**Background**

Builders of packaging machines and small robots need a 750 W AC servo motor for axes that may hang under load. The motor needs a holding brake and an absolute encoder, so that an axis stays put when power fails and knows its position when power returns. We make small electric motors and will build 20,000 of these a year.

**Goals**

- Give 2.39 N m continuously at 3,000 rpm, 7.16 N m for short peaks, and run up to 5,000 rpm, from a 200 V class servo amplifier.
- Keep the winding within class F (155 °C) at rated duty, bolted to a 250 x 250 x 6 mm aluminium plate in air at 40 °C.
- Carry 343 N radially on the shaft, 24 mm in front of the mounting face, and 98 N axially. Bearing life: 20,000 hours at 3,000 rpm.
- Hold at least 2.4 N m with power off, hot and worn. The brake supply is 24 V, may sag to 21.6 V, and gives 0.5 A.
- Resolve at least 100,000 steps a turn, and keep count of whole turns while the machine is off.

**Constraints**

- Mounting face: 80 mm square, pilot 70 h7 x 3 mm, four M6 screws on a 90 mm circle, put in from the motor's side.
- Shaft: 19 h6, ending 40 mm in front of the mounting face, with a 6 x 6 x 25 mm key.
- At most 185 mm behind the mounting face, 60 mm from the axis on the cable side, and 4 kg.
- IP65, apart from the plugs on the cable tails. Each tail must stand a pull of 100 N.
- Factory cost: at most 110 euros.
- Assembly is by hand at benches with presses and jigs.

# The design

**What the ratings ask of the motor**

At 3,000 rpm, 2.39 N m is 751 W. The 80 mm face limits the stator to about 75 mm across, so length must supply the torque. A 40 mm rotor with a 55 mm stack needs a shear stress of 2.39 / (2π x 0.020² x 0.055) = 17 kPa at rated torque and 52 kPa at peak. Strong magnets can give this without a fan.

The radial load hangs 37.1 mm in front of the front bearing's centre, and the bearings stand 125.4 mm apart. The front one therefore carries 343 x 162.5 / 125.4 = 444 N and the rear one 101 N.

**Brake inside, encoder outside**

Brake and encoder both sit behind the rotor. If the brake went behind the rear bearing, its dust would share a room with the encoder, or a second wall would be needed. I put the brake between rotor and rear bearing. The housing's wall and a sealed bearing then part friction dust from the optics, and the bearings stand far apart. The price is that the rear bearing must come off before the brake can.

The body is 165 mm long. Cables leaving square to its side would need more than the 20 mm of room there: a 6.4 mm cable bent at five diameters takes 32 mm. Both tails therefore leave forwards, along the body, from low outlets that reach 52 mm from the axis.

**A stator that can be wound by needle**

Twelve slots face eight poles. Twelve separate tooth segments would fill the slots better, but they mean twelve stacks to hold round an air gap of 0.5 mm. The cost aim decides for closed rings: 110 stamped sheets of 0.5 mm M400-50A, welded and wound in place. A 2.2 mm lane stays free in each slot for a 1.8 mm needle. That space carries no copper, so the winding runs hotter.

Each tooth takes 38 turns of 0.75 mm wire. I estimate 0.52 N m per ampere, hence 4.6 A at rated torque. The back-EMF between lines at 5,000 rpm is 0.52 / √3 x 524 = 157 V, which leaves room under 200 V.

Moulded PPS insulators cover the ends, and aramid paper lines the slots. A ring board joins the 24 coil ends, so nobody has to sort and splice wires by hand. The insulators' pegs stand at uneven angles, so they fit one way only.

**A rotor without strong cogging**

Sixteen NdFeB magnets stand in two rows on a laminated core. Twelve slots and eight poles cog 24 times a turn, once every 15°. Turning one row by 7.5° sets the two rows against each other. An aramid band, 0.25 mm thick, holds the magnets.

The shaft is C45, turned and ground, with a hardened seal track. At the front circlip's groove, 19 mm across, the radial load bends it with 343 x 30.1 / 673 = 15 MPa. Even five times that at the notch, 75 MPa, is far below the 250 MPa or so that C45 bears in reversed bending, so the interface sets its size and strength does not.

**Bearings and preload**

A wave washer pushes the rear bearing's outer ring back with about 150 N. This exceeds the 98 N thrust, so the shaft never shifts in its play. With that thrust added, the front bearing takes about 248 N along the shaft.

With its radial load, a 6204 sees an equivalent 710 N. From a catalogue rating of 12.7 kN that gives about 32,000 hours at 3,000 rpm. The slimmer 6004, rated 9.95 kN, would reach about 18,000 and miss the target. A stamped keeper clamps the 6204 in the flange. The rear 6202 slides in its bore and takes up heat growth.

**Three housings on one bore**

The frame is extruded 6063, because its section is the same all along. A casting would need draft in a 74 mm long bore. The corners are hollowed, so an M6 socket head clears the walls by 0.7 mm and a key reaches it from behind.

One 75 mm bore holds both the stator and the rear housing's spigot. The front flange sits in a 74 mm step of the same bore, which keeps the rotor central in its gap.

Flange, rear housing and cover are die-cast A380, turned only at their fits. At 20,000 a year the dies replace most of the milling. All housings together weigh about 0.73 kg. In cast iron the same shapes would weigh about 1.95 kg and take the motor past 4 kg.

The stator is shrunk in with up to 0.10 mm. At 120 °C the aluminium gives back 75 x 100 x 11.7e-6 = 0.09 mm of this. Adhesive and two 3 mm dowels therefore share the 191 N that peak torque puts on the seat.

**A brake that shuts by itself**

Six springs press the armature, a phenolic disc and a fixed plate together. Each spring has 6.5 N/mm and is squeezed by 6.1 mm, which makes about 235 N in all. With two faces, friction of 0.35 and a mean radius of 24.3 mm, the brake holds 235 x 2 x 0.35 x 0.0243 = 4.0 N m. With friction at 0.25 and weak, hot springs I expect 2.5 N m.

The coil has 58 ohm and draws 24 / 58 = 0.41 A. Its body is pressed from soft iron powder, since pocket and groove come free with the pressing. Hub and spacers are sintered too; plate and armature are blanked and ground. Spacers ground in grades set the gap to 0.12 mm. The hot coil at 21.6 V should still pull in across 0.28 mm, which leaves about 0.14 mm for wear after the setting tolerance.

**Reading the angle beside a hot motor**

A glass disc with a 17-bit track gives 131,072 steps. Its hub slides on the shaft to set the 0.4 mm optical gap, and the disc is then centred within 0.004 mm. On a track of 15.5 mm radius that is still 0.9 minutes of arc, or about five steps, so accuracy is coarser than resolution. Two magnetic sensors are to count whole turns on battery power; they and their controller aren't in the model yet.

The encoder board may reach about 118 °C, so its parts are bought for 125 °C. Those 7 K rest on an estimate and are to be checked at rated duty.

**Leads, seals and hand assembly**

The phase leads lie in a moulded duct beside the brake. Their plug meets the ring board's header as the housing closes, where no hand can reach. Ferrules crimped on the jackets bear on the moulded PBT outlets and take the cable's pull; the grommets only seal. Three O-rings, two gaskets and a double-lip shaft seal close the motor. All rubber is FKM because the housing runs above 100 °C. A touch at that heat burns, so the mounting instructions require a guard on the machine, open to the air, wherever a hand can reach the motor, and the caution label is printed with the hot-surface sign, ISO 7010 W017. The model shows both labels without their print.

**Order of assembly and service**

1. Shrink the wound stator into the frame.
2. Build the rotor into the flange and guide both into the frame.
3. Screw the brake into the rear housing, slide this on, and pull everything together with four M4 x 90 screws.
4. Fit wave washer, rear bearing and shaft seal.
5. Set the encoder, then close the cover and the power outlet.

Four screws open the cover, and slack in the leads lets it lift off. The stator cannot be replaced.

**Check against the brief**

- Rated and peak torque, 5,000 rpm: to be tested. The torque constant is an estimate; the back-EMF fits, but the winding's own drop under load and the effect of cold magnets are still to be added.
- Class F: to be tested. I expect about 138 °C in the winding.
- Shaft loads: met, 75 MPa at the groove with its notch, against about 250 MPa; the 98 N stay under the preload.
- Bearing life: by fatigue about 25,000 hours in front even if the preload rises to 186 N, and more at the rear. Grease life at this heat is to be tested.
- Brake, 2.4 N m: to be tested. The worst case of 2.5 N m leaves little, and the lining's friction decides it.
- Brake supply: current met, 0.41 A; release at 21.6 V to be tested hot and worn.
- Encoder: steps met, 131,072. Keeping turns isn't shown: the board still needs its sensors and controller, and the battery's life must be worked out.
- Mounting face and shaft: met, 80 mm square, pilot 69.98 x 3 mm, four 6.6 mm holes on 90 mm; shaft 18.99 mm, ending at 40 mm, key 6 x 6 x 25 mm.
- Length: met, 165.1 mm with the label. Cable side: met, 52 mm at the outlets; the loose tails must be led along the body.
- Mass: estimated at 3.4 kg, to be weighed.
- IP65: to be tested.
- Cable pull: to be tested. The ferrules are rated 200 and 150 N, the outlets are unproven.
- Cost: not costed; parts and labour must be summed against the 110 euros before release. The closed stator, the castings and the extruded frame serve it.
- Hand assembly: met, though the coils need a winding machine; the blind plug and one-way pegs suit bench work.

design.py (build123d, millimetres) builds the pieces and their assembly, and ends with product, the parts list, where each made piece names the folder of its shop programs. Its other words: bodies: what moves as one, the first standing still; joins: how the copies of a body hold; joints: a tree, each at 0 in the pose drawn; after: joints that move first; stops: copies that meet at the end of a range; springs: their two ends; cables: drawn only; order: each copy with the way it comes from, and how far; show: about six seconds of the product at work; stands: false if it is held, hung or bolted down; mounted: what a wall, door or bench holds; part_of: the larger machine; carries: the load of its use; yearly: how many are made in a year; spec: the ratings, loads, sizes and flows of such a product; drives: what moves each axis; tools: tool points with their payload. Part 1 of 2:

FILE: design.py
"""AC servo motor, 750 W, 80 mm flange, with holding brake and absolute encoder.

Most pieces are built with their z axis along the shaft, pointing to the rear.
A station is a distance behind the mounting face.
"""
from math import asin, copysign, cos, degrees, hypot, pi, radians, sin, tan

from build123d import *


# ---- Body
SIZE = 80
HALF = SIZE / 2
HOLLOW, HOLLOW_R, LOBE_R = 26, 6, 3.5  # the corners are hollowed for the mounting bolts
FRAME_AT, HOUSING_AT, COVER_AT, BACK_AT = 16, 90, 142, 165
FRAME_L, HOUSING_L, COVER_L = HOUSING_AT - FRAME_AT, COVER_AT - HOUSING_AT, BACK_AT - COVER_AT
STOCK = 0.5  # cast on where a face is machined
DRAFT, CORE_DRAFT = 0.5, 2
LEAD = 0.5  # lead-in chamfers
BLEND = 0.8  # on the castings' edges and in their creases
TIE_X, TIE_Y, TIE_HOLE, TIE_L = 36, 21.5, 4.5, 90
TIE_TAP, TIE_DRILL = 10.2, 12
EAR_X, EAR_Y, EAR_T = 22.5, 36.5, 4
EAR_TAP, EAR_DRILL = 7, 8.5
TAP_DRILL = {2: 1.6, 3: 2.5, 4: 3.3, 6: 5}
PITCH = {2: 0.4, 3: 0.5, 4: 0.7, 6: 1}
M2_HOLE, M3_HOLE = 2.4, 3.4
WASHER_T, SERRATED_T, LUG_SHEET, LUG_REACH, LUG_BARREL = 1.2, 0.4, 0.6, 4.6, 4.4

# ---- Spigots and their O-rings
REGISTER_D, SPIGOT_L, SPIGOT_PLAY = 74, 4, 0.04
CORD, GROOVE_AT, GROOVE_W, GROOVE_DEPTH = 1, 1, 1.5, 0.76

# ---- Front flange: the usual 80 mm servo face, pilot 70 h7, four holes for M6 on PCD 90
PLATE_T, CORNER_CUT, CORNER_R = 8, 5.7, 2
BOLT_CIRCLE, BOLT_HOLE = 90, 6.6
PILOT_D, PILOT_H = 69.98, 3
SEAL_D, SEAL_W, SEAL_AT, THROAT_D = 32, 5, -2, 29.5
FRONT_BORE, FRONT_OD, FRONT_W, FRONT_RING = 20, 47, 14, 28.6  # bearing 6204
HUB_FACE, NIP = FRAME_AT + SPIGOT_L, 0.1  # the outer ring stands proud of the hub, so that the keeper clamps it
FRONT_AT = HUB_FACE + NIP - FRONT_W
RELIEF_D, RELIEF = 41, 0.8  # the shoulder bears on the outer ring alone
FRONT_HUB_R, POCKET_R, POCKET_AT, SPOKE_W = 27, 34.8, 5.5, 6
DISH_IN, DISH_OUT, DISH_AT, DISH_RIB = 19, 32, 2.2, 3  # four pockets in the pilot
LOBE_CORE_X, LOBE_CORE_Y, LOBE_CORE_D, TIE_CORE = 21.2, 35.3, 5.8, 2.8  # cored holes in the thick lobes
KEEPER_AT, KEEPER_T, KEEPER_D, KEEPER_R = FRONT_AT + FRONT_W, 1.5, 65, 28.5
KEEPER_ANGLES, KEEPER_TAP, KEEPER_DRILL = (0, 120, 240), 7.5, 9

# ---- Stator: 12 slots, 38 turns of 0.75 wire a tooth; hot, 0.52 N m an ampere and 7.2 N m at 14.5 A
STATOR_D, STATOR_BORE, STACK_AT, SHEET, SHEETS = 75, 41, 30, 0.5, 110
STACK_L = SHEET * SHEETS
SHRINK = 0.1  # a frame at 100 C gives 0.07 of it back; the seat's adhesive and two dowels then take the 191 N of peak torque
DOWEL_D, DOWEL_L, DOWEL_HOLE, DOWEL_X, DOWEL_SUNK, DOWEL_AT = 3, 5, 2.98, -9.7, 0.3, (42, 73)  # in the underside, behind a tooth
KEYWAY_W, KEYWAY_FLOOR = 3.1, HALF - DOWEL_SUNK - DOWEL_L - 0.2  # it slides over the dowels and clocks the stack
TEETH, TOOTH_W, TIP_AT, SLOT_IN, SLOT_OUT, SLOT_BACK, SLOT_MOUTH, SLOT_R = 12, 6, 21.5, 22.5, 33.1, 33.8, 2.4, 0.5
TOOTH_PITCH = 360 / TEETH
TOOTH_ANGLES = [TOOTH_PITCH * (k + 0.5) for k in range(TEETH)]
PEG_R, PEG_D, PEG_HOLE, PEG_L, BOARD_PEG_L, WELD_GROOVE = 34.2, 1.6, 1.7, 2, 3.5, 1.2
PEG_ANGLES = (15, 135, 225)  # uneven, so that insulators and board go on one way only
PEG_SLOT = 2.3  # the stack takes the pegs in radial slots, whose flanks centre an insulator however it has shrunk
LINER, LINER_PLAY, SEPARATOR_FOOT, SEPARATOR_OVER = 0.25, 0.1, 22.6, 2
CAP_T = 2.5  # the tooth covers and the liners' cuffs: the creepage from winding to core
CAP_D, RIM_H, GUARD_H, GUARD_IN, GUARD_OUT, GUARD_W = 70.4, 8, 5.8, 20.7, 22.85, 8.4
# The lane stays free for a 1.8 needle. A coil side has 29.4 mm2, and 38 turns, 0.82 over the enamel, take 25.6 in square lay.
NEEDLE_LANE, COIL_IN, COIL_OUT, BUILD = 2.2, 22.9, 32.7, 3.8
WIRE, WRAP_BORE, WRAP_H = 0.75, 1.17, 1.7
PIN_W, PIN_L, PIN_AT, PIN_SPREAD, PIN_SEAT, PIN_HOLE = 0.8, 8, 21.75, 2.1, 1.05, 1.35  # a square pin's corners cut into its round seat
BOARD_T = 1.6
RING_BOARD_D, RING_BOARD_BORE, RING_BOARD_AT = 68.6, 39, STACK_AT + STACK_L + RIM_H
PHASE_X, PHASE_PITCH, PHASE_PIN, PHASE_HOLE = -31, 5, 1.3, 1.6
HEADER_W, HEADER_T, HEADER_H, HEADER_TAIL, HEADER_REACH = 15, 3, 2, 2, 7

# ---- Rotor: 8 poles in two rows
POLES, SKEW, CORE_D, CORE_BORE, RIB_W, RIB_H = 8, 7.5, 33, 22, 1, 0.6
MAGNET_H, MAGNET_EDGE, MAGNET_SPAN, BOND = 3.2, 1.25, 41, 0.05
MAGNET_L = 27  # 0.5 short of its half of the core, which is stacked to length within 0.25
ROTOR_D = 40
BALANCE_D, BALANCE_T, BALANCE_R, BALANCE_HOLE = 38, 2, 15, 3

# ---- Shaft: end 19 h6 with a DIN 6885 A 6 x 6 x 25 key and an M6 centre hole
SHAFT_D, SHAFT_OUT, END_TAP, END_DRILL = 18.99, 40, 12, 16
SHOULDER_AT, UNDERCUT_D, UNDERCUT_W = -PILOT_H - 1, 18.5, 1.1  # a hub stops here, clear of the pilot
KEY_W, KEY_SEAT, KEY_L, KEY_DEPTH, KEY_AT = 6, 5.98, 25, 3.5, -24
CLIP_D, CLIP_T, CLIP_GROOVE = 19, 1.2, 1.3  # DIN 471
REAR_CLIP_D, REAR_CLIP_T, REAR_CLIP_GROOVE = 14.3, 1, 1.1  # DIN 471
COLLAR_D, NECK_D, HUB_SEAT, TAIL_D, STUB_D, STUB_AT, STUB_END = 25, 21, 19, 18.5, 8, 146.3, 152
K5, PRESS = 0.01, 0.04  # on the journals, and under the brake hub and the core, whose seat is knurled straight

# ---- Rear housing
LUG_T, CHANNEL_X, CHANNEL_Y, CHANNEL_R = 6, 31.9, 17.4, 4
ROOM_D, ROOM_DRAFT, WALL_AT, WALL_T, REAR_HUB_R = 71, 1.4, 131, 3.5, 21.5
RECESS_D, RECESS_DEPTH, SPOKE_ANGLES = 66, 1.5, (60, 180, 300)  # the recess centres the brake
WAVE_H, WAVE_T, WAVE_TURNS, WAVE_D, WAVE_BORE = 2, 0.4, 2, 34.4, 27.6  # it bears on the brake's steel back with 150 N, more than the rated thrust
REAR_BORE, REAR_OD, REAR_W, REAR_RING, REAR_AT = 15, 35, 11, 21.4, WALL_AT + WAVE_H  # bearing 6202; its outer ring floats
LOBE_CORE_L, EAR_CORE_X, EAR_CORE_Y, EAR_CORE_D, EAR_CORE_L = 30, 17.6, 35.8, 3.8, 17
BASE_AT = COVER_AT + SPIGOT_L
SEAT_X, SEAT_FROM, WINDOW_D, WINDOW_AT, EARTH_AT = 39.2, 112, 9, 124.5, 136
EARTH_TAP, EARTH_DRILL, EARTH_PAD_D, EARTH_PAD_X = 7, 8.5, 7, -32.6
OUTLET_SCREW_L, RUN_OUT, PAD_D, PAD_DEPTH, PAD_OVER = 8, 0.65, 5.2, 6, 2.8  # pads keep the outlets' screw holes blind

# ---- Brake: 24 V, 58 ohm. 235 N x 2 faces x 0.35 x 24.3 mm = 4.0 N m; with weak, hot springs and a friction of 0.25, 2.5 N m
BRAKE_D, BRAKE_BORE, BRAKE_L, BRAKE_PILOT = 67, 20.5, 22, RECESS_DEPTH + 0.3
BRAKE_AT = WALL_AT - BRAKE_L
POLE_IN, POLE_OUT, COIL_DEPTH = 34, 53, 17.5
BRAKE_R, SPACER_ANGLES, SPRING_ANGLES = 30, (0, 120, 240), range(30, 360, 60)
SPRING_D, SPRING_WIRE, SPRING_COILS, SPRING_FREE, SPRING_HOLE, SPRING_DEPTH = 5, 0.9, 15, 24.7, 5.3, 18.5
AIR_GAP, ARMATURE_T = 0.12, 3.8  # spacers are graded to the measured disc and armature, which holds the gap within 0.02
DISC_T, DISC_D, BAND_D, DISC_RELIEF = 4, 53, 44, 0.3  # only the band outside BAND_D rubs
BRAKE_PLATE_T, BRAKE_PLATE_D, BRAKE_PLATE_BORE = 2.9, 69, 31
ARMATURE_AT = BRAKE_AT - AIR_GAP - ARMATURE_T
DISC_AT = ARMATURE_AT - DISC_T
BRAKE_PLATE_AT = DISC_AT - BRAKE_PLATE_T
SPACER_D, SPACER_BORE, SPACER_L, BRAKE_TAP, BRAKE_DRILL, SINK_D = 6.2, 3.2, BRAKE_AT - DISC_AT, 6, 7.5, 6.8
NOTCH_AT, NOTCH_W, GUIDE_W = 26.6, 19.6, 6.3
SPLINES, SPLINE_D, SPLINE_TIP, SPLINE_ROOT, HUB_AT, HUB_L = 18, 27, 28.5, 25, 96, 8.5
SPLINE_PLAY = 0.15  # with the armature's guides, 0.83 degrees of backlash
BOBBIN_WALL, BOBBIN_L, WINDING_D, BOBBIN_NOTCH_AT, BOBBIN_NOTCH_W = 1, 17.2, 52.2, 23.5, 4
BOBBIN_RIM, GATE_SINK = POLE_OUT / 2 - 0.2, 0.5  # a flat keeps the gate's vestige within the bobbin's rim
LEAD_HOLE, LEAD_HOLE_Y, LEAD_HOLE_AT = 4, 5.8, 124

# ---- Lead duct, in a groove along the brake; its plug floats 0.3 and meets the stator's header as the housing closes
DUCT_SEAT, DUCT_WIDE, DUCT_WALL, DUCT_H, DUCT_L, DUCT_PLAY, DUCT_CORNER = 29, 18, 1, 3.8, 19.8, 0.1, 0.3
CRADLE_FROM, CRADLE_DROP, CRADLE_GATE, NIPPLE_BORE, NIPPLE_L = 0.3, 1.9, 13, 2.4, 2.4
PLUG_W, PLUG_T, PLUG_L, PLUG_FUNNEL = 15.2, 5.4, 9, 3.2
CRADLE_L = PLUG_L + 2 * (DUCT_WALL + DUCT_PLAY)
PLUG_AT = BRAKE_AT - CRADLE_FROM - (CRADLE_L + PLUG_L) / 2

# ---- Encoder
BASE_D, BASE_T, BASE_BORE, BASE_R, BASE_PILOT, BASE_PILOT_BORE, BASE_PLAY = 65, 2, 19, 28.75, 1.3, 31, 0.04
POST_R, POST_D, POST_HOLE, POST_DEPTH, POST_ANGLES = 23, 5, 1.8, 7, (0, 120, 240)
LOCATOR_D, LOCATOR_HOLE, LOCATOR_POST, LOCATOR_ANGLES = 1.96, 2, 3.2, (30, 210)  # they hold the receiver within 0.1 of its track
TRACK_R, EMITTER_D, EMITTER_RIM, EMITTER_L, EMITTER_PIN = 15.5, 4.7, 5.4, 5, 0.7  # TO-46, its pins cut short
TOWER_H, TRENCH_W, TRENCH_DEPTH = 3, 3.6, 1.05
SENSOR_BOARD_D, SENSOR_BOARD_AT, RECEIVER_T = 54, 156.5, 0.9
OPTICAL_GAP = 0.4  # set within 0.05 by sliding the hub, which has 0.7 each way; heat opens it to 0.5
CODE_D, CODE_BORE, CODE_T, CODE_SEAT = 38, 12, 1, 11.7  # the disc has room to be centred on the turning shaft
CODE_AT = SENSOR_BOARD_AT - RECEIVER_T - OPTICAL_GAP - CODE_T
CODE_HUB_D, CODE_FLANGE_D, CODE_FLANGE_T, CODE_HUB_AT, CODE_WEB_AT, CODE_HUB_END, VENT_D = 18, 22, 1.5, 147, 152.7, 155.7, 3
SET_SCREW_L, SET_SCREW_AT, SET_SCREW_ANGLES = 4, 150, (270, 150)
TURN_MAGNET_D, TURN_MAGNET_T, TURN_MAGNET_SEAT, TURN_SENSOR_R = 6, 2, 6.1, 4
SOCKET_X, SOCKET_Y = -19, -3
LOOP_X, LOOP_R, LOOP_AT = -2, 7.5, 161.7  # the slack in the leads, by which the cover lifts off
EMITTER_PAD_Y, EMITTER_PAD_PITCH, EMITTER_PAD_HOLE = 24, 2.54, 0.8

# ---- Encoder cover
COVER_D, COVER_R, COVER_DRAFT, BOSS_X, BOSS_W, BOSS_R, BOSS_BLEND = 79.6, 13.5, 1, 40, 31, 4, 1.5
COVER_WALL, COVER_ROOM_D, COVER_WINDOW_AT = 2, 73, 156.5

# ---- Cable outlets: x up the motor's side, y towards the flange, z outwards
OUTLET_WALL, OUTLET_DRAFT, GASKET_T, GASKET_GAP, GROMMET_L = 1.6, 1.5, 1, 0.8, 4
RIDGE_R, OUTLET_R, OUTLET_BLEND = 5, 1.2, 0.6
POWER = dict(y=4.5, at=112.5, w=22, l=29, h=12, shoulder=8.8, ridge=12.4, block=(15, 23.4), tab=3.6,
             screws=[(x, y) for x in (-8.7, 8.7) for y in (-5.5, -25.9)],
             cable=6.4, cable_x=0, cable_h=5.8, grommet=8.8, nose=GROMMET_L, stop=1.86)  # far side, front and inside
SIGNAL = dict(y=0, at=142.5, w=30.6, l=20.4, h=10.8, shoulder=8.8, ridge=21, block=(0, 13.8), tab=2.6,
              screws=[(-13, -16.6), (13, -16.6), (11, -6.5), (-17.8, -4.5)],
              cable=5.4, cable_x=-9.8, cable_h=5, grommet=7.4, nose=0, stop=4.94)  # far side, front and inside
WELL_D, WELL_FLOOR, FOOT_W = 4.6, 3.6, 5.4  # the fourth screw stands in a foot under the cable's corner
STOP_D, GROMMET_SQUEEZE = 4, 0.6  # collars round the screws stop the gasket at 20% of squeeze
FERRULE_L, FERRULE_WALL, JACKET_OVER = 3, 0.8, 1.5  # crimped on the jacket, a ferrule takes the cable's pull to the outlet's wall at "stop"
BUSH_BORE, BUSH_L = 8, 4  # linings of the windows

# ---- Labels, without their print
LABEL_T, CAUTION, CAUTION_AT, RATING, RATING_AT = 0.1, (12, 20), (-2, 1), (12, 25), (52, -1.5)

UP = (Align.CENTER, Align.CENTER, Align.MIN)
CUT = Mode.SUBTRACT


def polar(r, angle):
    return r * cos(radians(angle)), r * sin(radians(angle))


def ring_of(r, angles):
    return [polar(r, a) for a in angles]


def corners(x, y):
    return [(x, y), (-x, y), (-x, -y), (x, -y)]


def slope(angle):
    return tan(radians(angle))


BOLTS = ring_of(BOLT_CIRCLE / 2, range(45, 360, 90))
TIES, EARS, LOBE_CORES = corners(TIE_X, TIE_Y), corners(EAR_X, EAR_Y), corners(LOBE_CORE_X, LOBE_CORE_Y)
SPACERS, BASE_SCREWS = ring_of(BRAKE_R, SPACER_ANGLES), ring_of(BASE_R, SPOKE_ANGLES)
PHASE_PINS = [(PHASE_X, k * PHASE_PITCH) for k in (-1, 0, 1)]


def level(z):
    return Plane.XY.offset(z)


def half_section(points, radii=()):
    """A closed outline of (radius, z) points to revolve; radii: (point number, fillet radius)."""
    with BuildSketch(Plane.XZ) as outline:
        with BuildLine():
            Polyline(*points, close=True)
        make_face()
        for k, r in radii:
            fillet(outline.vertices().sort_by_distance((*points[k], 0))[0], r)
    return outline.sketch


def blind_hole(d, depth, full=None, way=1):
    """A drilled hole from z = 0 along way. With full it is tapped that deep, and d is the thread."""
    r = (TAP_DRILL[d] if full else d) / 2
    thread = [(d / 2, full), (r, full)] if full else []
    points = [(0, 0), (d / 2, 0), *thread, (r, depth), (0, depth + r * slope(20))]
    with BuildPart() as hole:
        revolve(half_section([(x, way * z) for x, z in points]), Axis.Z)
    return hole.part


def drafted(sketch, height, angle):
    """An outline drawn out along z, narrowing by the draft angle."""
    with BuildPart() as prism:
        extrude(sketch, amount=height)
        walls = prism.faces().filter_by(Plane.XY, reverse=True)
        draft(walls, Plane(sketch.face().center(), z_dir=(0, 0, height)), angle)
    return prism.part


def tube(outer, inner, length):
    with BuildPart() as piece:
        with BuildSketch():
            Circle(outer / 2)
            Circle(inner / 2, mode=CUT)
        extrude(amount=length)
    return piece.part


def side_plane(x, y, z):
    """A seat on the cable side: its z points out of the motor, its y towards the flange."""
    return Plane((-x, y, z), x_dir=(0, 1, 0), z_dir=(-1, 0, 0))


# ================================================================ Housing

def body_section(z=0):
    with BuildSketch(level(z)) as section:
        Rectangle(SIZE, 2 * HOLLOW)
        Rectangle(2 * HOLLOW, SIZE)
        fillet([v for v in section.vertices() if hypot(v.X, v.Y) < HALF], HOLLOW_R)
        fillet([v for v in section.vertices() if max(abs(v.X), abs(v.Y)) > HALF - 1], LOBE_R)
    return section.sketch


def pocket(mouth, floor, inner):
    """One of the three cored sectors between a bearing hub and the rim; it starts at a spoke at 30 degrees."""
    inset = (mouth - floor) * slope(CORE_DRAFT)
    apex = Vector(0, SPOKE_W / 2 / sin(radians(60)))
    with BuildPart() as sector:
        with BuildSketch(level(mouth)) as outline:
            Circle(POCKET_R)
            Circle(inner, mode=CUT)
            Polygon(apex, *[apex + Vector(*polar(SIZE, a)) for a in (30, 90, 150)], align=None, mode=Mode.INTERSECT)
            fillet(outline.vertices(), 2 + inset)
        add(drafted(outline.sketch, floor - mouth, CORE_DRAFT))
        fillet(sector.edges().group_by(Axis.Z)[0], 0.8)
    return sector.part


def dish():
    """One of the four pockets in the pilot."""
    with BuildPart() as sector:
        with BuildSketch(level(-PILOT_H - STOCK)) as outline:
            Circle(DISH_OUT)
            Circle(DISH_IN, mode=CUT)
            with Locations((-DISH_RIB / 2, DISH_RIB / 2)):
                Rectangle(SIZE, SIZE, align=(Align.MAX, Align.MIN), mode=Mode.INTERSECT)
            fillet(outline.vertices(), 3)
        add(drafted(outline.sketch, DISH_AT + PILOT_H + STOCK, 2 * CORE_DRAFT))
        fillet(sector.edges().group_by(Axis.Z)[-1], 1)
    return sector.part


def core_pin(d, depth):
    """A round-ended, tapered hole from z = 0, along z or against it."""
    tip = d / 2 - abs(depth) * slope(1)
    with BuildPart() as pin:
        revolve(half_section([(0, 0), (d / 2, 0), (tip, depth), (0, depth)], [(2, 0.6)]), Axis.Z)
    return pin.part


def spigot(d, root, way):
    """The (radius, z) outline of a spigot with its O-ring groove, from its shoulder to its end."""
    r = (d - SPIGOT_PLAY) / 2
    steps = [(r, 0), (r, GROOVE_AT), (r - GROOVE_DEPTH, GROOVE_AT), (r - GROOVE_DEPTH, GROOVE_AT + GROOVE_W),
             (r, GROOVE_AT + GROOVE_W), (r, SPIGOT_L - LEAD), (r - LEAD, SPIGOT_L)]
    return [(x, root + way * z) for x, z in steps]


def flange_casting():
    face, end, nose = -STOCK, HUB_FACE + STOCK, -PILOT_H - STOCK
    with BuildPart() as casting:
        with BuildSketch(level(face), mode=Mode.PRIVATE) as plate:
            Rectangle(SIZE, SIZE)
            chamfer(plate.vertices(), CORNER_CUT)
            fillet(plate.vertices(), CORNER_R)
        add(drafted(plate.sketch, PLATE_T - face, DRAFT))
        add(drafted(body_section(), FRAME_AT + STOCK, DRAFT))
        fillet([e for e in casting.edges() if abs(e.center().Z - PLATE_T) < 0.01 and max(abs(e.center().X), abs(e.center().Y)) < HALF - 0.5
                and hypot(e.center().X, e.center().Y) < BOLT_CIRCLE / 2 + 2], BLEND)
        pilot, rim = PILOT_D / 2 + STOCK, REGISTER_D / 2 + STOCK
        revolve(half_section([(0, nose), (pilot - 0.1, nose), (pilot + 0.1, face), (rim + 0.1, face + 1),
                              (rim + 0.1, FRAME_AT), (rim - 0.1, end), (0, end)]), Axis.Z)
        seal, throat, bore = SEAL_D / 2 - STOCK, THROAT_D / 2 - STOCK, FRONT_OD / 2 - STOCK
        seat, floor = SEAL_AT + SEAL_W - STOCK, FRONT_AT - RELIEF + STOCK
        revolve(half_section([(0, nose), (seal + 0.2, nose), (seal - 0.2, seat), (throat - 0.1, seat), (throat + 0.1, floor),
                              (RELIEF_D / 2 - STOCK, floor), (RELIEF_D / 2, FRONT_AT + STOCK), (bore - 0.3, FRONT_AT + STOCK),
                              (bore + 0.2, end), (0, end)]), Axis.Z, mode=CUT)
        with PolarLocations(0, 3, start_angle=KEEPER_ANGLES[0] - 30):
            add(pocket(end, POCKET_AT, FRONT_HUB_R), mode=CUT)
        with PolarLocations(0, 4, start_angle=45):
            add(dish(), mode=CUT)
        with Locations(*[(x, y, PLATE_T) for x, y in BOLTS]):
            Cone(BOLT_HOLE / 2 - 0.6, BOLT_HOLE / 2 - 0.3, PLATE_T - face, align=(Align.CENTER, Align.CENTER, Align.MAX), mode=CUT)
        with Locations(*[(x, y, FRAME_AT + STOCK) for x, y in TIES]):
            add(core_pin(TIE_CORE, -TIE_DRILL + 1), mode=CUT)
        with Locations(*[(x, y, FRAME_AT + STOCK) for x, y in LOBE_CORES]):
            add(core_pin(LOBE_CORE_D, -TIE_DRILL - 1), mode=CUT)
    return casting.part


def flange_front():
    """The turned outline of the front, from the bearing's throat to the mounting face."""
    seal, pilot = SEAL_D / 2, PILOT_D / 2
    return [(THROAT_D / 2, SEAL_AT + SEAL_W), (seal, SEAL_AT + SEAL_W), (seal, LEAD - PILOT_H), (seal + LEAD, -PILOT_H),
            (pilot - LEAD, -PILOT_H), (pilot, LEAD - PILOT_H), (pilot, 0)]


def flange_seat():
    """The turned outline of the front bearing's seat, from its mouth inwards."""
    bore, floor = FRONT_OD / 2, FRONT_AT - RELIEF
    return [(bore + LEAD, HUB_FACE), (bore, HUB_FACE - LEAD), (bore, FRONT_AT), (RELIEF_D / 2, FRONT_AT),
            (RELIEF_D / 2, floor), (THROAT_D / 2, floor)]


def make_front_flange():
    with BuildPart() as flange:
        add(flange_casting())
        revolve(half_section([(SIZE, FRAME_AT), *spigot(REGISTER_D, FRAME_AT, 1), *flange_seat(), *flange_front(), (SIZE, 0)]),
                Axis.Z, mode=Mode.INTERSECT)
        with BuildSketch():
            with Locations(*BOLTS):
                Circle(BOLT_HOLE / 2)
        extrude(amount=PLATE_T, mode=CUT)
        with Locations(*[(x, y, FRAME_AT) for x, y in TIES]):
            add(blind_hole(4, TIE_DRILL, TIE_TAP, -1), mode=CUT)
        with Locations(*[(x, y, HUB_FACE) for x, y in ring_of(KEEPER_R, KEEPER_ANGLES)]):
            add(blind_hole(3, KEEPER_DRILL, KEEPER_TAP, -1), mode=CUT)
    return flange.part


def frame_bore():
    """The turned bore, from the rear: the stator's seat, its shoulder and the flange's register."""
    seat, register, step = STATOR_D / 2, REGISTER_D / 2, STACK_AT - FRAME_AT
    return [(seat + 0.3, FRAME_L), (seat, FRAME_L - 0.6), (seat, step), (register, step), (register, 0.6), (register + 0.3, 0)]


def make_frame():
    with BuildPart() as frame:
        extrude(body_section(), amount=FRAME_L)
        with BuildSketch():
            with Locations(*TIES):
                Circle(TIE_HOLE / 2)
        extrude(amount=FRAME_L, mode=CUT)
        revolve(half_section([(0, FRAME_L), *frame_bore(), (0, 0)]), Axis.Z, mode=CUT)
        with BuildSketch(Plane.XZ.offset(HALF)):
            with Locations(*[(DOWEL_X, station - FRAME_AT) for station in DOWEL_AT]):
                Circle(DOWEL_HOLE / 2)
        extrude(amount=-DOWEL_L, mode=CUT)
    return frame.part


def head_height(o, k):
    """From an outlet's seat to the head of one of its screws."""
    return GASKET_GAP + (WELL_FLOOR if o is SIGNAL and k == 2 else o["tab"])


def outlet_screws(o, origin):
    """The y, z and tapped depth of an outlet's screw holes, in a housing whose own origin is at that station."""
    return [(o["y"] + x, o["at"] - y - origin, OUTLET_SCREW_L - head_height(o, k) + RUN_OUT) for k, (x, y) in enumerate(o["screws"])]


def screw_pad(seat, y, root, end):
    """A round rib on the wall behind a screw hole, from a floor to its free end."""
    with BuildPart() as pad:
        with Locations((PAD_DEPTH - seat - PAD_D / 2, y, root)):
            add(core_pin(PAD_D, end - root))
    return pad.part


def housing_casting():
    face, nose, end = -STOCK, -SPIGOT_L - STOCK, HOUSING_L + SPIGOT_L + STOCK
    floor = WALL_AT - HOUSING_AT - STOCK
    with BuildPart() as casting:
        add(drafted(body_section(face), HOUSING_L + 2 * STOCK, DRAFT))
        with BuildSketch(level(end)):  # channels for the tie screws
            shift = (end - LUG_T) * slope(DRAFT)
            with Locations(*corners(CHANNEL_X - shift + 10, CHANNEL_Y - shift + 10)):
                RectangleRounded(20, 20, CHANNEL_R + shift)
        extrude(amount=LUG_T - end, taper=DRAFT, mode=CUT)
        fillet([e for e in casting.edges(Select.LAST) if e.length > HOUSING_L / 2
                and max(abs(e.center().X) - CHANNEL_X, abs(e.center().Y) - CHANNEL_Y) > CHANNEL_R + 1], BLEND)
        front, rear = STATOR_D / 2 + STOCK, REGISTER_D / 2 + 0.25
        revolve(half_section([(0, nose), (front - 0.1, nose), (front + 0.1, face), (0, face)]), Axis.Z)
        revolve(half_section([(0, HOUSING_L), (rear + 0.05, HOUSING_L), (rear - 0.05, end), (0, end)]), Axis.Z)
        room, bore, ledge, recess = ROOM_D / 2, REAR_OD / 2 - STOCK, floor + STOCK - RECESS_DEPTH, RECESS_D / 2 - STOCK
        revolve(half_section([(0, nose), (room, nose), (room - (ledge - nose) * slope(ROOM_DRAFT), ledge), (recess + 0.1, ledge), (recess - 0.1, floor),
                              (bore - 0.3, floor), (bore + 0.2, end), (0, end)], [(2, 0.6)]), Axis.Z, mode=CUT)
        with PolarLocations(0, 3, start_angle=SPOKE_ANGLES[0] - 30):
            add(pocket(end, WALL_AT - HOUSING_AT + WALL_T, REAR_HUB_R), mode=CUT)
        with Locations(*[(x, y, face) for x, y in LOBE_CORES]):
            add(core_pin(LOBE_CORE_D, LOBE_CORE_L), mode=CUT)
        with Locations(*[(x, y, HOUSING_L + STOCK) for x, y in corners(EAR_CORE_X, EAR_CORE_Y)]):
            add(core_pin(EAR_CORE_D, -EAR_CORE_L), mode=CUT)
        for (y, z, _), way in zip(outlet_screws(POWER, HOUSING_AT), (-1, 1)):
            add(screw_pad(SEAT_X, y, floor + WALL_T / 2, z + way * PAD_OVER))
        with Locations((EARTH_PAD_X, POWER["y"], floor + WALL_T / 2)):
            add(core_pin(EARTH_PAD_D, EARTH_AT - HOUSING_AT + PAD_OVER - floor - WALL_T / 2))
    return casting.part


def housing_seat():
    """The turned outline of the brake's recess and the rear bearing's bore."""
    wall, bore, end, seat = WALL_AT - HOUSING_AT, REAR_OD / 2, HOUSING_L + SPIGOT_L, RECESS_D / 2
    return [(seat + 0.3, wall - RECESS_DEPTH), (seat, wall - RECESS_DEPTH + 0.3), (seat, wall),
            (bore + 0.3, wall), (bore, wall + 0.3), (bore, end - LEAD), (bore + LEAD, end)]


def make_rear_housing():
    wall, end = WALL_AT - HOUSING_AT, HOUSING_L + SPIGOT_L
    with BuildPart() as housing:
        add(housing_casting())
        revolve(half_section([(SIZE, 0), *spigot(STATOR_D, 0, -1), (RECESS_D / 2 + 0.3, -SPIGOT_L), *housing_seat(),
                              *spigot(REGISTER_D, HOUSING_L, 1)[::-1], (SIZE, HOUSING_L)]), Axis.Z, mode=Mode.INTERSECT)
        with BuildSketch():
            with Locations(*TIES):
                Circle(TIE_HOLE / 2)
        extrude(amount=LUG_T, mode=CUT)
        with Locations(*[(x, y, HOUSING_L) for x, y in EARS]):
            add(blind_hole(3, EAR_DRILL, EAR_TAP, -1), mode=CUT)
        with Locations(*[(x, y, end) for x, y in BASE_SCREWS]):
            add(blind_hole(3, EAR_DRILL, EAR_TAP, -1), mode=CUT)
        with BuildSketch(level(wall)):  # the brake is screwed on from the pockets behind the wall
            with Locations(*SPACERS):
                Circle(M3_HOLE / 2)
        extrude(amount=WALL_T, mode=CUT)
        with BuildSketch(side_plane(SEAT_X, 0, SEAT_FROM - HOUSING_AT)):  # the power outlet's seat
            Rectangle(SIZE, HOUSING_L, align=(Align.CENTER, Align.MAX))
        extrude(amount=1, mode=CUT)
        with BuildSketch(side_plane(SEAT_X, POWER["y"], WINDOW_AT - HOUSING_AT)):
            Circle(WINDOW_D / 2)
        extrude(amount=-8, mode=CUT)
        for y, z, depth in outlet_screws(POWER, HOUSING_AT):
            with Locations(side_plane(SEAT_X, y, z)):
                add(blind_hole(2, depth + RUN_OUT, depth, -1), mode=CUT)
        with Locations(side_plane(SEAT_X, POWER["y"], EARTH_AT - HOUSING_AT)):
            add(blind_hole(3, EARTH_DRILL, EARTH_TAP, -1), mode=CUT)
    return housing.part


def cover_room():
    face, floor, mouth = -STOCK, COVER_L - COVER_WALL, COVER_ROOM_D / 2
    points = [(0, face), (mouth, face), (mouth - (floor - face) * slope(2), floor), (0, floor)]
    with BuildPart() as room:
        revolve(half_section(points, [(2, 1.5)]), Axis.Z)
        with BuildSketch(level(face)):  # the room reaches into the cable boss
            RectangleRounded(SIZE, BOSS_W - 11, 1, align=(Align.MAX, Align.CENTER))
        extrude(amount=COVER_L, taper=2, mode=Mode.INTERSECT)
        revolve(half_section(points, [(2, COVER_R - 3)]), Axis.Z)
    return room.part


def cover_casting():
    face, rim = -STOCK, COVER_D / 2
    with BuildPart() as casting:
        crown = COVER_L + 0.15
        revolve(half_section([(0, face), (rim, face), (rim - (crown - face) * slope(COVER_DRAFT), crown), (0, crown)], [(2, COVER_R)]), Axis.Z)
        with BuildPart() as boss:
            with BuildSketch(level(face)):
                Rectangle(BOSS_X + STOCK + 0.2, BOSS_W + 0.4, align=(Align.MAX, Align.CENTER))
            extrude(amount=COVER_L + 0.02 - face, taper=COVER_DRAFT)
            fillet(boss.edges().filter_by(Axis.X).group_by(Axis.Z)[-1], BOSS_R)
        fillet([e for e in casting.edges() if e.geom_type not in (GeomType.LINE, GeomType.CIRCLE) and e.center().X > 1 - BOSS_X], BOSS_BLEND)
        split(bisect_by=level(COVER_L), keep=Keep.BOTTOM)  # the flat back meets the dome in a faint crease
        with BuildSketch(level(face), mode=Mode.PRIVATE) as ears:
            RectangleRounded(2 * (EAR_X + 3), 2 * (EAR_Y + 3), 3)
            Circle(rim - 0.4)
            fillet([v for v in ears.vertices() if abs(hypot(v.X, v.Y) - rim + 0.4) < 0.01 and abs(v.Y) > 1], 5)
        add(drafted(ears.sketch, EAR_T - face, COVER_DRAFT))
        y, z, _ = outlet_screws(SIGNAL, COVER_AT)[3]
        with BuildSketch(level(face)):  # a pad under the boss for the outlet's foot
            with Locations((-BOSS_X - STOCK - 0.2, y - FOOT_W / 2 - 0.2)):
                Rectangle(2 * FOOT_W, 2 * FOOT_W, align=(Align.MIN, Align.MIN))
        extrude(amount=z + FOOT_W / 2 - face, taper=COVER_DRAFT)
        add(cover_room(), mode=CUT)
        y, _, _ = outlet_screws(SIGNAL, COVER_AT)[2]
        add(screw_pad(BOSS_X - STOCK, y, COVER_L - COVER_WALL, SPIGOT_L + 2 * LEAD))
    return casting.part


def cover_mouth():
    r = REGISTER_D / 2
    return [(r + 0.3, 0), (r, 0.6), (r, SPIGOT_L + LEAD), (r - 2, SPIGOT_L + LEAD)]


def make_encoder_cover():
    with BuildPart() as cover:
        add(cover_casting())
        revolve(half_section([(0, -1), (SIZE, -1), (SIZE, 0), *cover_mouth(), (0, SPIGOT_L + LEAD)]), Axis.Z, mode=CUT)
        with BuildSketch():
            with Locations(*EARS):
                Circle(M3_HOLE / 2)
        extrude(amount=EAR_T, mode=CUT)
        with BuildSketch(side_plane(BOSS_X, 0, 0)):
            Rectangle(SIZE, SIZE)
        extrude(amount=1, mode=CUT)
        with BuildSketch(side_plane(BOSS_X, SOCKET_Y, COVER_WINDOW_AT - COVER_AT)):
            Circle(WINDOW_D / 2)
        extrude(amount=-10, mode=CUT)
        for y, z, depth in outlet_screws(SIGNAL, COVER_AT):
            with Locations(side_plane(BOSS_X, y, z)):
                add(blind_hole(2, depth + RUN_OUT, depth, -1), mode=CUT)
    return cover.part


def make_bearing_keeper():
    with BuildPart() as keeper:
        with BuildSketch():
            Circle(KEEPER_D / 2)
            Circle(RELIEF_D / 2, mode=CUT)
            with Locations(*ring_of(KEEPER_R, KEEPER_ANGLES)):
                Circle(M3_HOLE / 2, mode=CUT)
        extrude(amount=KEEPER_T)
    return keeper.part


# ================================================================ Cable outlets

def outlet_plan(o):
    with BuildSketch() as plan:
        RectangleRounded(o["w"], o["l"], 2.5, align=(Align.CENTER, Align.MAX))
    return plan.sketch


def outlet_roof(o, wall=0):
    """The gabled section, drawn out along the outlet; the rear edge is bevelled."""
    w, ridge, h, shoulder = o["w"] / 2 + 1, o["ridge"] / 2 - wall / 3, o["h"] - wall, o["shoulder"] - 1.2 * wall
    with BuildPart() as roof:
        with BuildSketch(Plane.XZ.offset(-o["nose"] - 1)) as gable:
            drop = (h - shoulder) / (w - 1 - ridge)
            Polygon((-w, 0), (w, 0), (w, shoulder - drop), (ridge, h), (-ridge, h), (-w, shoulder - drop), align=None)
            fillet(gable.vertices().group_by(Axis.Y)[-1], RIDGE_R - wall)
        extrude(amount=o["l"] + o["nose"] + 2)
        with BuildSketch(Plane.YZ):
            rear = 1.2 * wall - o["l"]
            Polygon((rear - 1, o["tab"] - 1), (rear + 5, h + 2.5), (rear - 1, h + 2.5), align=None)
        extrude(amount=o["w"], both=True, mode=CUT)
    return roof.part


def outlet_cross(o, wall=0):
    """The plan above the screw tabs: a block across and a tongue along."""
    front, rear = o["block"]
    with BuildSketch() as cross:
        with Locations((0, -front - wall)):
            Rectangle(o["w"] - 0.2 - 2 * wall, rear - front - 2 * wall, align=(Align.CENTER, Align.MAX))
        start = -wall if wall or not o["nose"] else o["nose"]
        with Locations((0, start)):
            Rectangle(o["ridge"] - 2 * wall, o["l"] - 0.1 - wall + start, align=(Align.CENTER, Align.MAX))
        fillet(cross.vertices(), 0.6 if wall else OUTLET_R)
    return cross.sketch


def outlet_room(o):
    """The hollow for the leads, open towards the motor."""
    with BuildPart() as room:
        add(drafted(outlet_cross(o, OUTLET_WALL), o["h"], OUTLET_DRAFT))
        add(outlet_roof(o, OUTLET_WALL), mode=Mode.INTERSECT)
        if not o["nose"]:  # walls round the grommet and the sunk screw
            with BuildSketch(level(o["h"])):
                with Locations((o["cable_x"] - 2, 0)):
                    RectangleRounded(o["grommet"] + 6.6, 2 * (GROMMET_L + 1), 1)
                x, y = o["screws"][2]
                with Locations((x + 2, y + 2)):
                    RectangleRounded(WELL_D + 7, WELL_D + 7, 3.6)
            extrude(amount=-o["h"], taper=OUTLET_DRAFT, mode=CUT)
    return room.part


def cable_way(o):
    """The grommet's seat and the cable's hole behind it."""
    with BuildPart() as way:
        with BuildSketch(Plane.XZ.offset(-o["nose"])):
            with Locations((o["cable_x"], o["cable_h"])):
                Circle(o["grommet"] / 2)
        extrude(amount=GROMMET_L, taper=0.6)
        with BuildSketch(Plane.XZ.offset(GROMMET_L - o["nose"])):
            with Locations((o["cable_x"], o["cable_h"])):
                Circle(o["cable"] / 2 + 0.2)
        extrude(amount=2.5, taper=0.6)
    return way.part


def outlet_shell(o):
    with BuildPart() as shell:
        add(outlet_roof(o))
        add(drafted(outlet_cross(o), o["h"] + 3, OUTLET_DRAFT), mode=Mode.INTERSECT)
        walls = [f for f in shell.faces() if abs(f.normal_at().Z) < 0.1]
        fillet([e for f in walls for e in f.edges() if e.bounding_box().min.Z > 1], OUTLET_BLEND)
        extrude(outlet_plan(o), amount=o["tab"], taper=OUTLET_DRAFT)
        if not o["nose"]:
            with BuildSketch():
                x, y = o["screws"][3]
                with Locations((x + FOOT_W / 4, y)):
                    SlotCenterToCenter(FOOT_W / 2, FOOT_W)
            extrude(amount=o["tab"], taper=OUTLET_DRAFT)
        with BuildSketch():
            with Locations(*o["screws"]):
                Circle(M2_HOLE / 2)
        extrude(amount=WELL_FLOOR, taper=-1, mode=CUT)
        if not o["nose"]:
            with BuildSketch(level(WELL_FLOOR)):
                with Locations(o["screws"][2]):
                    Circle(WELL_D / 2)
            extrude(amount=o["h"], taper=-1, mode=CUT)
    return shell.part


def outlet(o):
    with BuildPart() as piece:
        add(outlet_shell(o))
        add(outlet_room(o), mode=CUT)
        add(cable_way(o), mode=CUT)
        with Locations(*[(x, y, -GASKET_GAP) for x, y in o["screws"]]):
            add(tube(STOP_D, M2_HOLE, GASKET_GAP))
    return piece.part


def make_power_outlet():
    return outlet(POWER)


def make_encoder_outlet():
    return outlet(SIGNAL)


def gasket(o):
    with BuildPart() as seal:
        extrude(outlet_plan(o), amount=GASKET_T)
        extrude(outlet_room(o).faces().sort_by(Axis.Z)[0], amount=GASKET_T, dir=(0, 0, 1), mode=CUT)
        with BuildSketch():  # notches for the outlet's collars
            with Locations(*[(x + copysign(STOP_D / 2, x), y) for x, y in o["screws"]]):
                SlotCenterToCenter(STOP_D, STOP_D + 0.2)
        extrude(amount=GASKET_T, mode=CUT)
    return seal.part


def make_power_gasket():
    return gasket(POWER)


def make_encoder_gasket():
    return gasket(SIGNAL)


def label(size):
    with BuildPart() as film:
        with BuildSketch():
            RectangleRounded(*size, 1)
        extrude(amount=LABEL_T)
    return film.part


def make_caution_label():
    return label(CAUTION)


def make_rating_label():
    return label(RATING)


# ================================================================ Stator

def turned(u, v, angle):
    """A place on the tooth at that angle: u outwards along it, v across it."""
    return u * cos(radians(angle)) - v * sin(radians(angle)), u * sin(radians(angle)) + v * cos(radians(angle))


def slot_section(inset=0):
    """One winding slot, on the x axis between two teeth, without its mouth."""
    turn = TOOTH_PITCH / 2
    flank = [turned(u, -TOOTH_W / 2, turn) for u in (SLOT_IN, SLOT_OUT)]
    side = [(TIP_AT, SLOT_MOUTH / 2), *flank, (SLOT_BACK, (SLOT_OUT - SLOT_BACK * cos(radians(turn))) / sin(radians(turn)))]
    with BuildSketch() as slot:
        Polygon(*[(x, -y) for x, y in side], *side[::-1], align=None)
        if inset:
            offset(amount=-inset, kind=Kind.INTERSECTION)
        if inset < SLOT_R:
            fillet([v for v in slot.vertices() if abs(v.Y) > SLOT_MOUTH], SLOT_R - inset)
    return slot.sketch


def slot_mouth(wide=SLOT_MOUTH):
    with BuildSketch() as mouth:
        Rectangle(TIP_AT + 0.6, wide, align=(Align.MIN, Align.CENTER))
    return mouth.sketch


def keyway():
    with BuildSketch() as way:
        with Locations((DOWEL_X, -KEYWAY_FLOOR)):
            RectangleRounded(KEYWAY_W, DOWEL_L, 0.25, align=(Align.CENTER, Align.MAX))
    return way.sketch


def peg_slots():
    with BuildSketch() as slots:
        with Locations(*[Location(polar(PEG_R, a), a) for a in PEG_ANGLES]):
            SlotOverall(PEG_SLOT, PEG_HOLE)
    return slots.sketch


def make_stator_lamination():
    with BuildPart() as sheet:
        with BuildSketch():
            Circle((STATOR_D + SHRINK) / 2)
            Circle(STATOR_BORE / 2, mode=CUT)
            with PolarLocations(0, TEETH):
                add(slot_section(), mode=CUT)
                add(slot_mouth(), mode=CUT)
            add(peg_slots(), mode=CUT)
            with Locations(*ring_of(STATOR_D / 2, TOOTH_ANGLES[1::2])):
                Circle(WELD_GROOVE / 2, mode=CUT)
            add(keyway(), mode=CUT)
        extrude(amount=SHEET)
    return sheet.part


def make_slot_liner():  # its cuffs stand out of the stack all round, as high as the tooth covers
    with BuildPart() as liner:
        with BuildSketch(level(-CAP_T)):
            add(slot_section())
            add(slot_section(LINER), mode=CUT)
            add(slot_mouth(NEEDLE_LANE), mode=CUT)
        extrude(amount=STACK_L + 2 * CAP_T)
    return liner.part


def make_phase_separator():
    """Paper folded to a T. Its doubled stem parts the two phases in a slot; its feet shut the mouth and lap the liner's lips."""
    over = CAP_T + SEPARATOR_OVER
    with BuildPart() as separator:
        with BuildSketch(level(-over)):
            add(slot_section(LINER))
            add(slot_section(2 * LINER), mode=CUT)
            Rectangle(SEPARATOR_FOOT, 2 * TOOTH_W, align=(Align.MIN, Align.CENTER), mode=Mode.INTERSECT)
            with Locations((TIP_AT + LINER, 0)):
                Rectangle(SLOT_BACK - TIP_AT - 2 * LINER, 2 * LINER, align=(Align.MIN, Align.CENTER))
        extrude(amount=STACK_L + 2 * over)
    return separator.part


def insulator(peg_angles):
    """Tooth covers and guards on one ring, all just inside the outline of the core."""
    yoke, half, heel = SLOT_OUT + LINER_PLAY, TOOTH_W / 2 - LINER_PLAY, SLOT_IN - LINER_PLAY
    side = [(GUARD_IN, GUARD_W / 2), (heel + half - GUARD_W / 2, GUARD_W / 2), (heel, half), (GUARD_OUT, half)]
    with BuildPart() as cap:
        with BuildSketch():
            Circle(CAP_D / 2)
        extrude(amount=RIM_H, taper=DRAFT + 0.1)
        with BuildSketch():
            RegularPolygon(yoke, TEETH, major_radius=False)
            RegularPolygon(SLOT_BACK + LINER_PLAY, TEETH, major_radius=False, rotation=TOOTH_PITCH / 2, mode=Mode.INTERSECT)
        extrude(amount=RIM_H, taper=-DRAFT - 0.1, mode=CUT)
        with BuildSketch():
            with PolarLocations(PIN_AT, TEETH, start_angle=TOOTH_ANGLES[0]):
                Rectangle(yoke + 0.5 - PIN_AT, 2 * half, align=(Align.MIN, Align.CENTER))
        extrude(amount=CAP_T)
        with BuildSketch():
            with PolarLocations(0, TEETH, start_angle=TOOTH_ANGLES[0]):
                Polygon(*[(u, -v) for u, v in side], *side[::-1], align=None)
        extrude(amount=GUARD_H, taper=DRAFT + 0.1)
        with BuildSketch():
            with Locations(*ring_of(PEG_R, peg_angles)):
                Circle(PEG_D / 2)
        extrude(amount=-PEG_L, taper=1)
    return cap.part


def make_end_insulator():  # it lies face down on the front of the stack
    return insulator([-a for a in PEG_ANGLES])


def terminals():
    """Where the pins for the start and the end of each coil stand."""
    return [[turned(PIN_AT, v, a) for v in (-PIN_SPREAD, PIN_SPREAD)] for a in TOOTH_ANGLES]


TERMINALS = [place for pair in terminals() for place in pair]

def make_terminal_insulator():
    """The rear insulator. Its guards carry the terminal pins; the board lies on its rim, between pegs that are taller than the pins."""
    with BuildPart() as cap:
        add(insulator(PEG_ANGLES))
        with BuildSketch(level(CAP_T)):
            with Locations(*TERMINALS):
                Circle(PIN_SEAT / 2)
        extrude(amount=GUARD_H - CAP_T, mode=CUT)
        with Locations(*[(x, y, RIM_H) for x, y in ring_of(PEG_R, PEG_ANGLES)]):
            add(core_pin(PEG_D, BOARD_PEG_L))
    return cap.part


def make_stator_coil():
    """It builds up to the needle's lane. The machine wraps its start and its end round their pins."""
    wide, long, turn = TOOTH_W + 2 * LINER, STACK_L + 2 * CAP_T, TOOTH_PITCH / 2
    edge = wide / 2 + NEEDLE_LANE / 2 / cos(radians(turn))
    wrap_at = STACK_L / 2 + GUARD_H + LINER_PLAY
    with BuildPart() as coil:
        for u, build in ((COIL_IN, COIL_IN * slope(turn) - edge), ((BUILD + edge) / slope(turn), BUILD), (COIL_OUT, BUILD)):
            with BuildSketch(Plane.YZ.offset(u)):
                RectangleRounded(wide + 2 * build, long + 2 * build, build)
        loft(ruled=True)
        with BuildSketch(Plane.YZ):
            Rectangle(wide, long)
        extrude(amount=HALF, mode=CUT)
        with BuildSketch(level(long / 2 + 1)):
            with Locations((COIL_IN + 0.4, -PIN_SPREAD), (COIL_IN + 0.4, PIN_SPREAD)):
                Circle(WIRE / 2)
        extrude(amount=wrap_at + WIRE - long / 2 - 1)
        with Locations((PIN_AT, -PIN_SPREAD, wrap_at), (PIN_AT, PIN_SPREAD, wrap_at)):
            add(tube(WRAP_BORE + 2 * WIRE, WRAP_BORE, WRAP_H))
    return coil.part


def make_terminal_pin():
    with BuildPart() as pin:
        Box(PIN_W, PIN_W, PIN_L, align=UP)
        chamfer(pin.edges().filter_by(Plane.XY), 0.2)
    return pin.part


def make_connection_board():
    with BuildPart() as board:
        with BuildSketch():
            Circle(RING_BOARD_D / 2)
            Circle(RING_BOARD_BORE / 2, mode=CUT)
            with Locations(*ring_of(PEG_R, PEG_ANGLES)):
                Circle(PEG_HOLE / 2, mode=CUT)
            with Locations(*TERMINALS):
                Circle(PIN_HOLE / 2, mode=CUT)
            with Locations(*PHASE_PINS):
                Circle(PHASE_HOLE / 2, mode=CUT)
        extrude(amount=BOARD_T)
    return board.part


def make_phase_header():
    with BuildPart() as header:
        Box(HEADER_T, HEADER_W, HEADER_H, align=UP)
        with BuildSketch(level(-HEADER_TAIL)):
            with GridLocations(0, PHASE_PITCH, 1, 3):
                Circle(PHASE_PIN / 2)
        extrude(amount=HEADER_TAIL + HEADER_H + HEADER_REACH)
        chamfer(header.edges().group_by(Axis.Z)[-1], 0.4)
    return header.part


def make_phase_plug():  # a funnel leads each pin into its crimp contact, which is left out
    with BuildPart() as plug:
        Box(PLUG_T, PLUG_W, PLUG_L, align=UP)
        with GridLocations(0, PHASE_PITCH, 1, 3):
            Cylinder(PHASE_PIN / 2, PLUG_L - 2, align=UP, mode=CUT)
            Cone(PLUG_FUNNEL / 2, PHASE_PIN / 2, 1.2, align=UP, mode=CUT)
    return plug.part


# ================================================================ Rotor

def shaft_steps():
    """Each diameter of the shaft from the front, with its first and last station."""
    core_from, core_to = STACK_AT - BALANCE_T, STACK_AT + STACK_L + BALANCE_T + 1.5
    ends = [(SHAFT_D, SHOULDER_AT), (FRONT_BORE + K5, KEEPER_AT), (COLLAR_D, core_from), (CORE_BORE + PRESS, core_to), (NECK_D, HUB_AT),
            (HUB_SEAT + PRESS, HUB_AT + HUB_L + 1.5), (TAIL_D, REAR_AT), (REAR_BORE + K5, STUB_AT), (STUB_D - 0.02, STUB_END)]
    return [(d, start, end) for (d, end), start in zip(ends, [-SHAFT_OUT] + [z for _, z in ends])]


def shaft_outline():
    """The (radius, z) outline. Each seat has a lead-in; a low step is all lead-in, but for the square shoulder that stops a hub."""
    steps = shaft_steps()
    points = [(SHAFT_D / 2 - 1, -SHAFT_OUT), (SHAFT_D / 2, 1 - SHAFT_OUT)]
    for (before, _, z), (after, _, _) in zip(steps, steps[1:]):
        low, high, way = min(before, after) / 2, max(before, after) / 2, 1 if after > before else -1
        edge = 0.1 if z == SHOULDER_AT else 0.3
        step = [(low, z), (high, z + way)] if high - low < 2 * edge else [(low, z), (high - edge, z), (high, z + edge * way)]
        points += step[::way]
    return points + [(steps[-1][0] / 2, STUB_END - 0.3), (steps[-1][0] / 2 - 0.3, STUB_END)]


def make_shaft():
    with BuildPart() as shaft:
        revolve(half_section([(0, -SHAFT_OUT), *shaft_outline(), (0, STUB_END)]), Axis.Z)
        for d, start, wide in ((UNDERCUT_D, SHOULDER_AT - UNDERCUT_W, UNDERCUT_W), (CLIP_D, FRONT_AT - CLIP_GROOVE, CLIP_GROOVE),
                               (REAR_CLIP_D, REAR_AT + REAR_W, REAR_CLIP_GROOVE)):
            with Locations((0, 0, start)):
                add(tube(COLLAR_D, d, wide), mode=CUT)
        with BuildSketch(Plane.XZ.offset(KEY_DEPTH - SHAFT_D / 2)):
            with Locations((0, KEY_AT)):
                SlotOverall(KEY_L, KEY_SEAT, rotation=90)
        extrude(amount=-KEY_W, mode=CUT)
        with Locations((0, 0, -SHAFT_OUT)):
            add(blind_hole(6, END_DRILL, END_TAP), mode=CUT)
    return shaft.part


def make_key():
    with BuildPart() as key:
        with BuildSketch():
            SlotOverall(KEY_L, KEY_W)
        extrude(amount=KEY_W)
        chamfer(key.edges().filter_by(Plane.XY), 0.3)
    return key.part


def make_rotor_lamination():
    with BuildPart() as sheet:
        with BuildSketch():
            Circle(CORE_D / 2)
            with PolarLocations(CORE_D / 2, POLES, start_angle=180 / POLES):
                RectangleRounded(2 * RIB_H, RIB_W, 0.25)
            Circle(CORE_BORE / 2, mode=CUT)
        extrude(amount=SHEET)
    return sheet.part


def make_rotor_magnet():
    inner, half = CORE_D / 2 + BOND, MAGNET_SPAN / 2
    with BuildPart() as magnet:
        with BuildSketch():
            with BuildLine():
                under = ThreePointArc(polar(inner, -half), (inner, 0), polar(inner, half))
                crown = ThreePointArc(polar(inner + MAGNET_EDGE, -half), (inner + MAGNET_H, 0), polar(inner + MAGNET_EDGE, half))
                Line(under @ 0, crown @ 0)
                Line(under @ 1, crown @ 1)
            make_face()
        extrude(amount=MAGNET_L)
    return magnet.part


def make_magnet_band():
    return tube(ROTOR_D, CORE_D + 2 * (BOND + MAGNET_H), STACK_L)


def make_balance_ring():
    with BuildPart() as ring:
        with BuildSketch():
            Circle(BALANCE_D / 2)
            Circle(CORE_BORE / 2, mode=CUT)
            with PolarLocations(BALANCE_R, POLES):
                Circle(BALANCE_HOLE / 2, mode=CUT)
        extrude(amount=BALANCE_T)
    return ring.part


# ================================================================ Brake

def spline_section(tip, root, play=0):
    """Straight 30 degree splines, as a closed outline."""
    def flank(d):
        half = (pi * SPLINE_D / SPLINES + 2 * play) / 4 - (d - SPLINE_D) / 2 * slope(30)
        return degrees(half / (d / 2))
    pitch = 360 / SPLINES
    with BuildSketch() as teeth:
        Polygon(*[polar(d / 2, k * pitch + side * flank(d)) for k in range(SPLINES)
                  for d, side in ((root, -1), (tip, -1), (tip, 1), (root, 1))], align=None)
    return teeth.sketch


def make_brake_hub():
    with BuildPart() as hub:
        extrude(spline_section(SPLINE_TIP, SPLINE_ROOT), amount=HUB_L)
        r, tip = HUB_SEAT / 2, SPLINE_TIP / 2
        revolve(half_section([(r, 0), (tip + 1, 0), (tip + 1, HUB_L - 0.6), (tip - 0.2, HUB_L - 0.6), (tip - 1.2, HUB_L), (r, HUB_L)]),
                Axis.Z, mode=Mode.INTERSECT)
    return hub.part


def make_friction_disc():
    with BuildPart() as disc:
        with BuildSketch():
            Circle(DISC_D / 2)
            add(spline_section(SPLINE_TIP + 0.5, SPLINE_ROOT + 0.5, SPLINE_PLAY), mode=CUT)
        extrude(amount=DISC_T)
        for face, way in ((0, 1), (DISC_T, -1)):
            floor = face + way * DISC_RELIEF
            revolve(half_section([(0, face), (BAND_D / 2, face), (BAND_D / 2 - DISC_RELIEF, floor), (0, floor)]), Axis.Z, mode=CUT)
    return disc.part


def notched_ring(d, bore, floor, wide, r):
    """A ring with a notch for the lead duct."""
    with BuildSketch() as ring:
        Circle(d / 2)
        Circle(bore / 2, mode=CUT)
        with Locations((-floor, 0)):
            RectangleRounded(wide, wide, r, align=(Align.MAX, Align.CENTER), mode=CUT)
    return ring.sketch


def brake_plate_section(d, bore):
    return notched_ring(d, bore, NOTCH_AT, NOTCH_W, 2)


def brake_body_section():
    return notched_ring(BRAKE_D, BRAKE_BORE, DUCT_SEAT, DUCT_WIDE + 2 * DUCT_CORNER, DUCT_CORNER)


def make_armature():
    with BuildPart() as armature:
        with BuildSketch():
            add(brake_plate_section(BRAKE_D, BRAKE_BORE))
            with PolarLocations(BRAKE_R + GUIDE_W / 2, 3, start_angle=SPACER_ANGLES[0]):
                SlotOverall(2 * GUIDE_W + 0.2, GUIDE_W, mode=CUT)
        extrude(amount=ARMATURE_T)
    return armature.part


def make_brake_plate():
    with BuildPart() as plate:
        extrude(brake_plate_section(BRAKE_PLATE_D, BRAKE_PLATE_BORE), amount=BRAKE_PLATE_T)
        with Locations(Plane.XY.rotated((180, 0, 0))):
            with Locations(*SPACERS):
                CounterSinkHole(M3_HOLE / 2, SINK_D / 2, counter_sink_angle=90)
    return plate.part


def make_brake_spacer():
    return tube(SPACER_D, SPACER_BORE, SPACER_L)


def make_brake_spring():  # its envelope as fitted
    return tube(SPRING_D, SPRING_D - 2 * SPRING_WIRE, SPRING_DEPTH + AIR_GAP)


def brake_back():
    """The turned outline of the pilot, from the back face to the rim."""
    pilot, root = (RECESS_D - SPIGOT_PLAY) / 2, BRAKE_L - BRAKE_PILOT
    return [(pilot - 0.4, BRAKE_L), (pilot, BRAKE_L - 0.4), (pilot, root), (BRAKE_D / 2 + 1, root)]


def make_brake_body():
    with BuildPart() as body:
        extrude(brake_body_section(), amount=BRAKE_L)
        add(tube(POLE_OUT, POLE_IN, COIL_DEPTH), mode=CUT)
        revolve(half_section([*brake_back(), (BRAKE_D / 2 + 1, BRAKE_L)]), Axis.Z, mode=CUT)
        with BuildSketch():
            with Locations(*ring_of(BRAKE_R, SPRING_ANGLES)):
                Circle(SPRING_HOLE / 2)
        extrude(amount=SPRING_DEPTH, mode=CUT)
        for face, way in ((0, 1), (BRAKE_L, -1)):
            with Locations(*[(x, y, face) for x, y in SPACERS]):
                add(blind_hole(3, BRAKE_DRILL, BRAKE_TAP, way), mode=CUT)
        with BuildSketch(side_plane(DUCT_SEAT, LEAD_HOLE_Y, LEAD_HOLE_AT - BRAKE_AT)):
            Circle(LEAD_HOLE / 2)
        extrude(amount=-6, mode=CUT)
    return body.part


def make_lead_duct():
    """An open channel that keeps the leads off disc and armature; x across, y towards the flange, z outwards from the brake's groove.
    A cradle at its front holds the phase plug, and a nipple lines the hole of the coil's leads."""
    inside, middle, hole = DUCT_WIDE - 2 * DUCT_WALL, CRADLE_FROM + CRADLE_L / 2, (LEAD_HOLE_Y, BRAKE_AT - LEAD_HOLE_AT)
    with BuildPart() as duct:
        with BuildSketch():
            with Locations((0, -DUCT_L)):
                Rectangle(DUCT_WIDE, DUCT_L + CRADLE_FROM + CRADLE_L, align=(Align.CENTER, Align.MIN))
        extrude(amount=DUCT_H, taper=1)
        with BuildSketch():
            with Locations((0, middle)):
                Rectangle(DUCT_WIDE, CRADLE_L)
        extrude(amount=-CRADLE_DROP, taper=1)
        with BuildSketch(level(DUCT_WALL - CRADLE_DROP)):
            with Locations((0, middle)):
                Rectangle(inside - 0.2, CRADLE_L - 2 * DUCT_WALL)
        extrude(amount=DUCT_H + CRADLE_DROP, taper=-0.6, mode=CUT)
        with BuildSketch(level(DUCT_WALL)):
            with Locations((0, middle)):
                Rectangle(inside - 1, 2 * DUCT_L, align=(Align.CENTER, Align.MAX))
                Rectangle(CRADLE_GATE, CRADLE_L, align=(Align.CENTER, Align.MIN))
        extrude(amount=DUCT_H, taper=-1, mode=CUT)
        with BuildSketch():
            with Locations(hole):
                Circle(LEAD_HOLE / 2 - 0.05)
        extrude(amount=-NIPPLE_L)
        with BuildSketch(level(-NIPPLE_L)):
            with Locations(hole):
                Circle(NIPPLE_BORE / 2)
        extrude(amount=NIPPLE_L + DUCT_WALL, taper=-1, mode=CUT)
    return duct.part
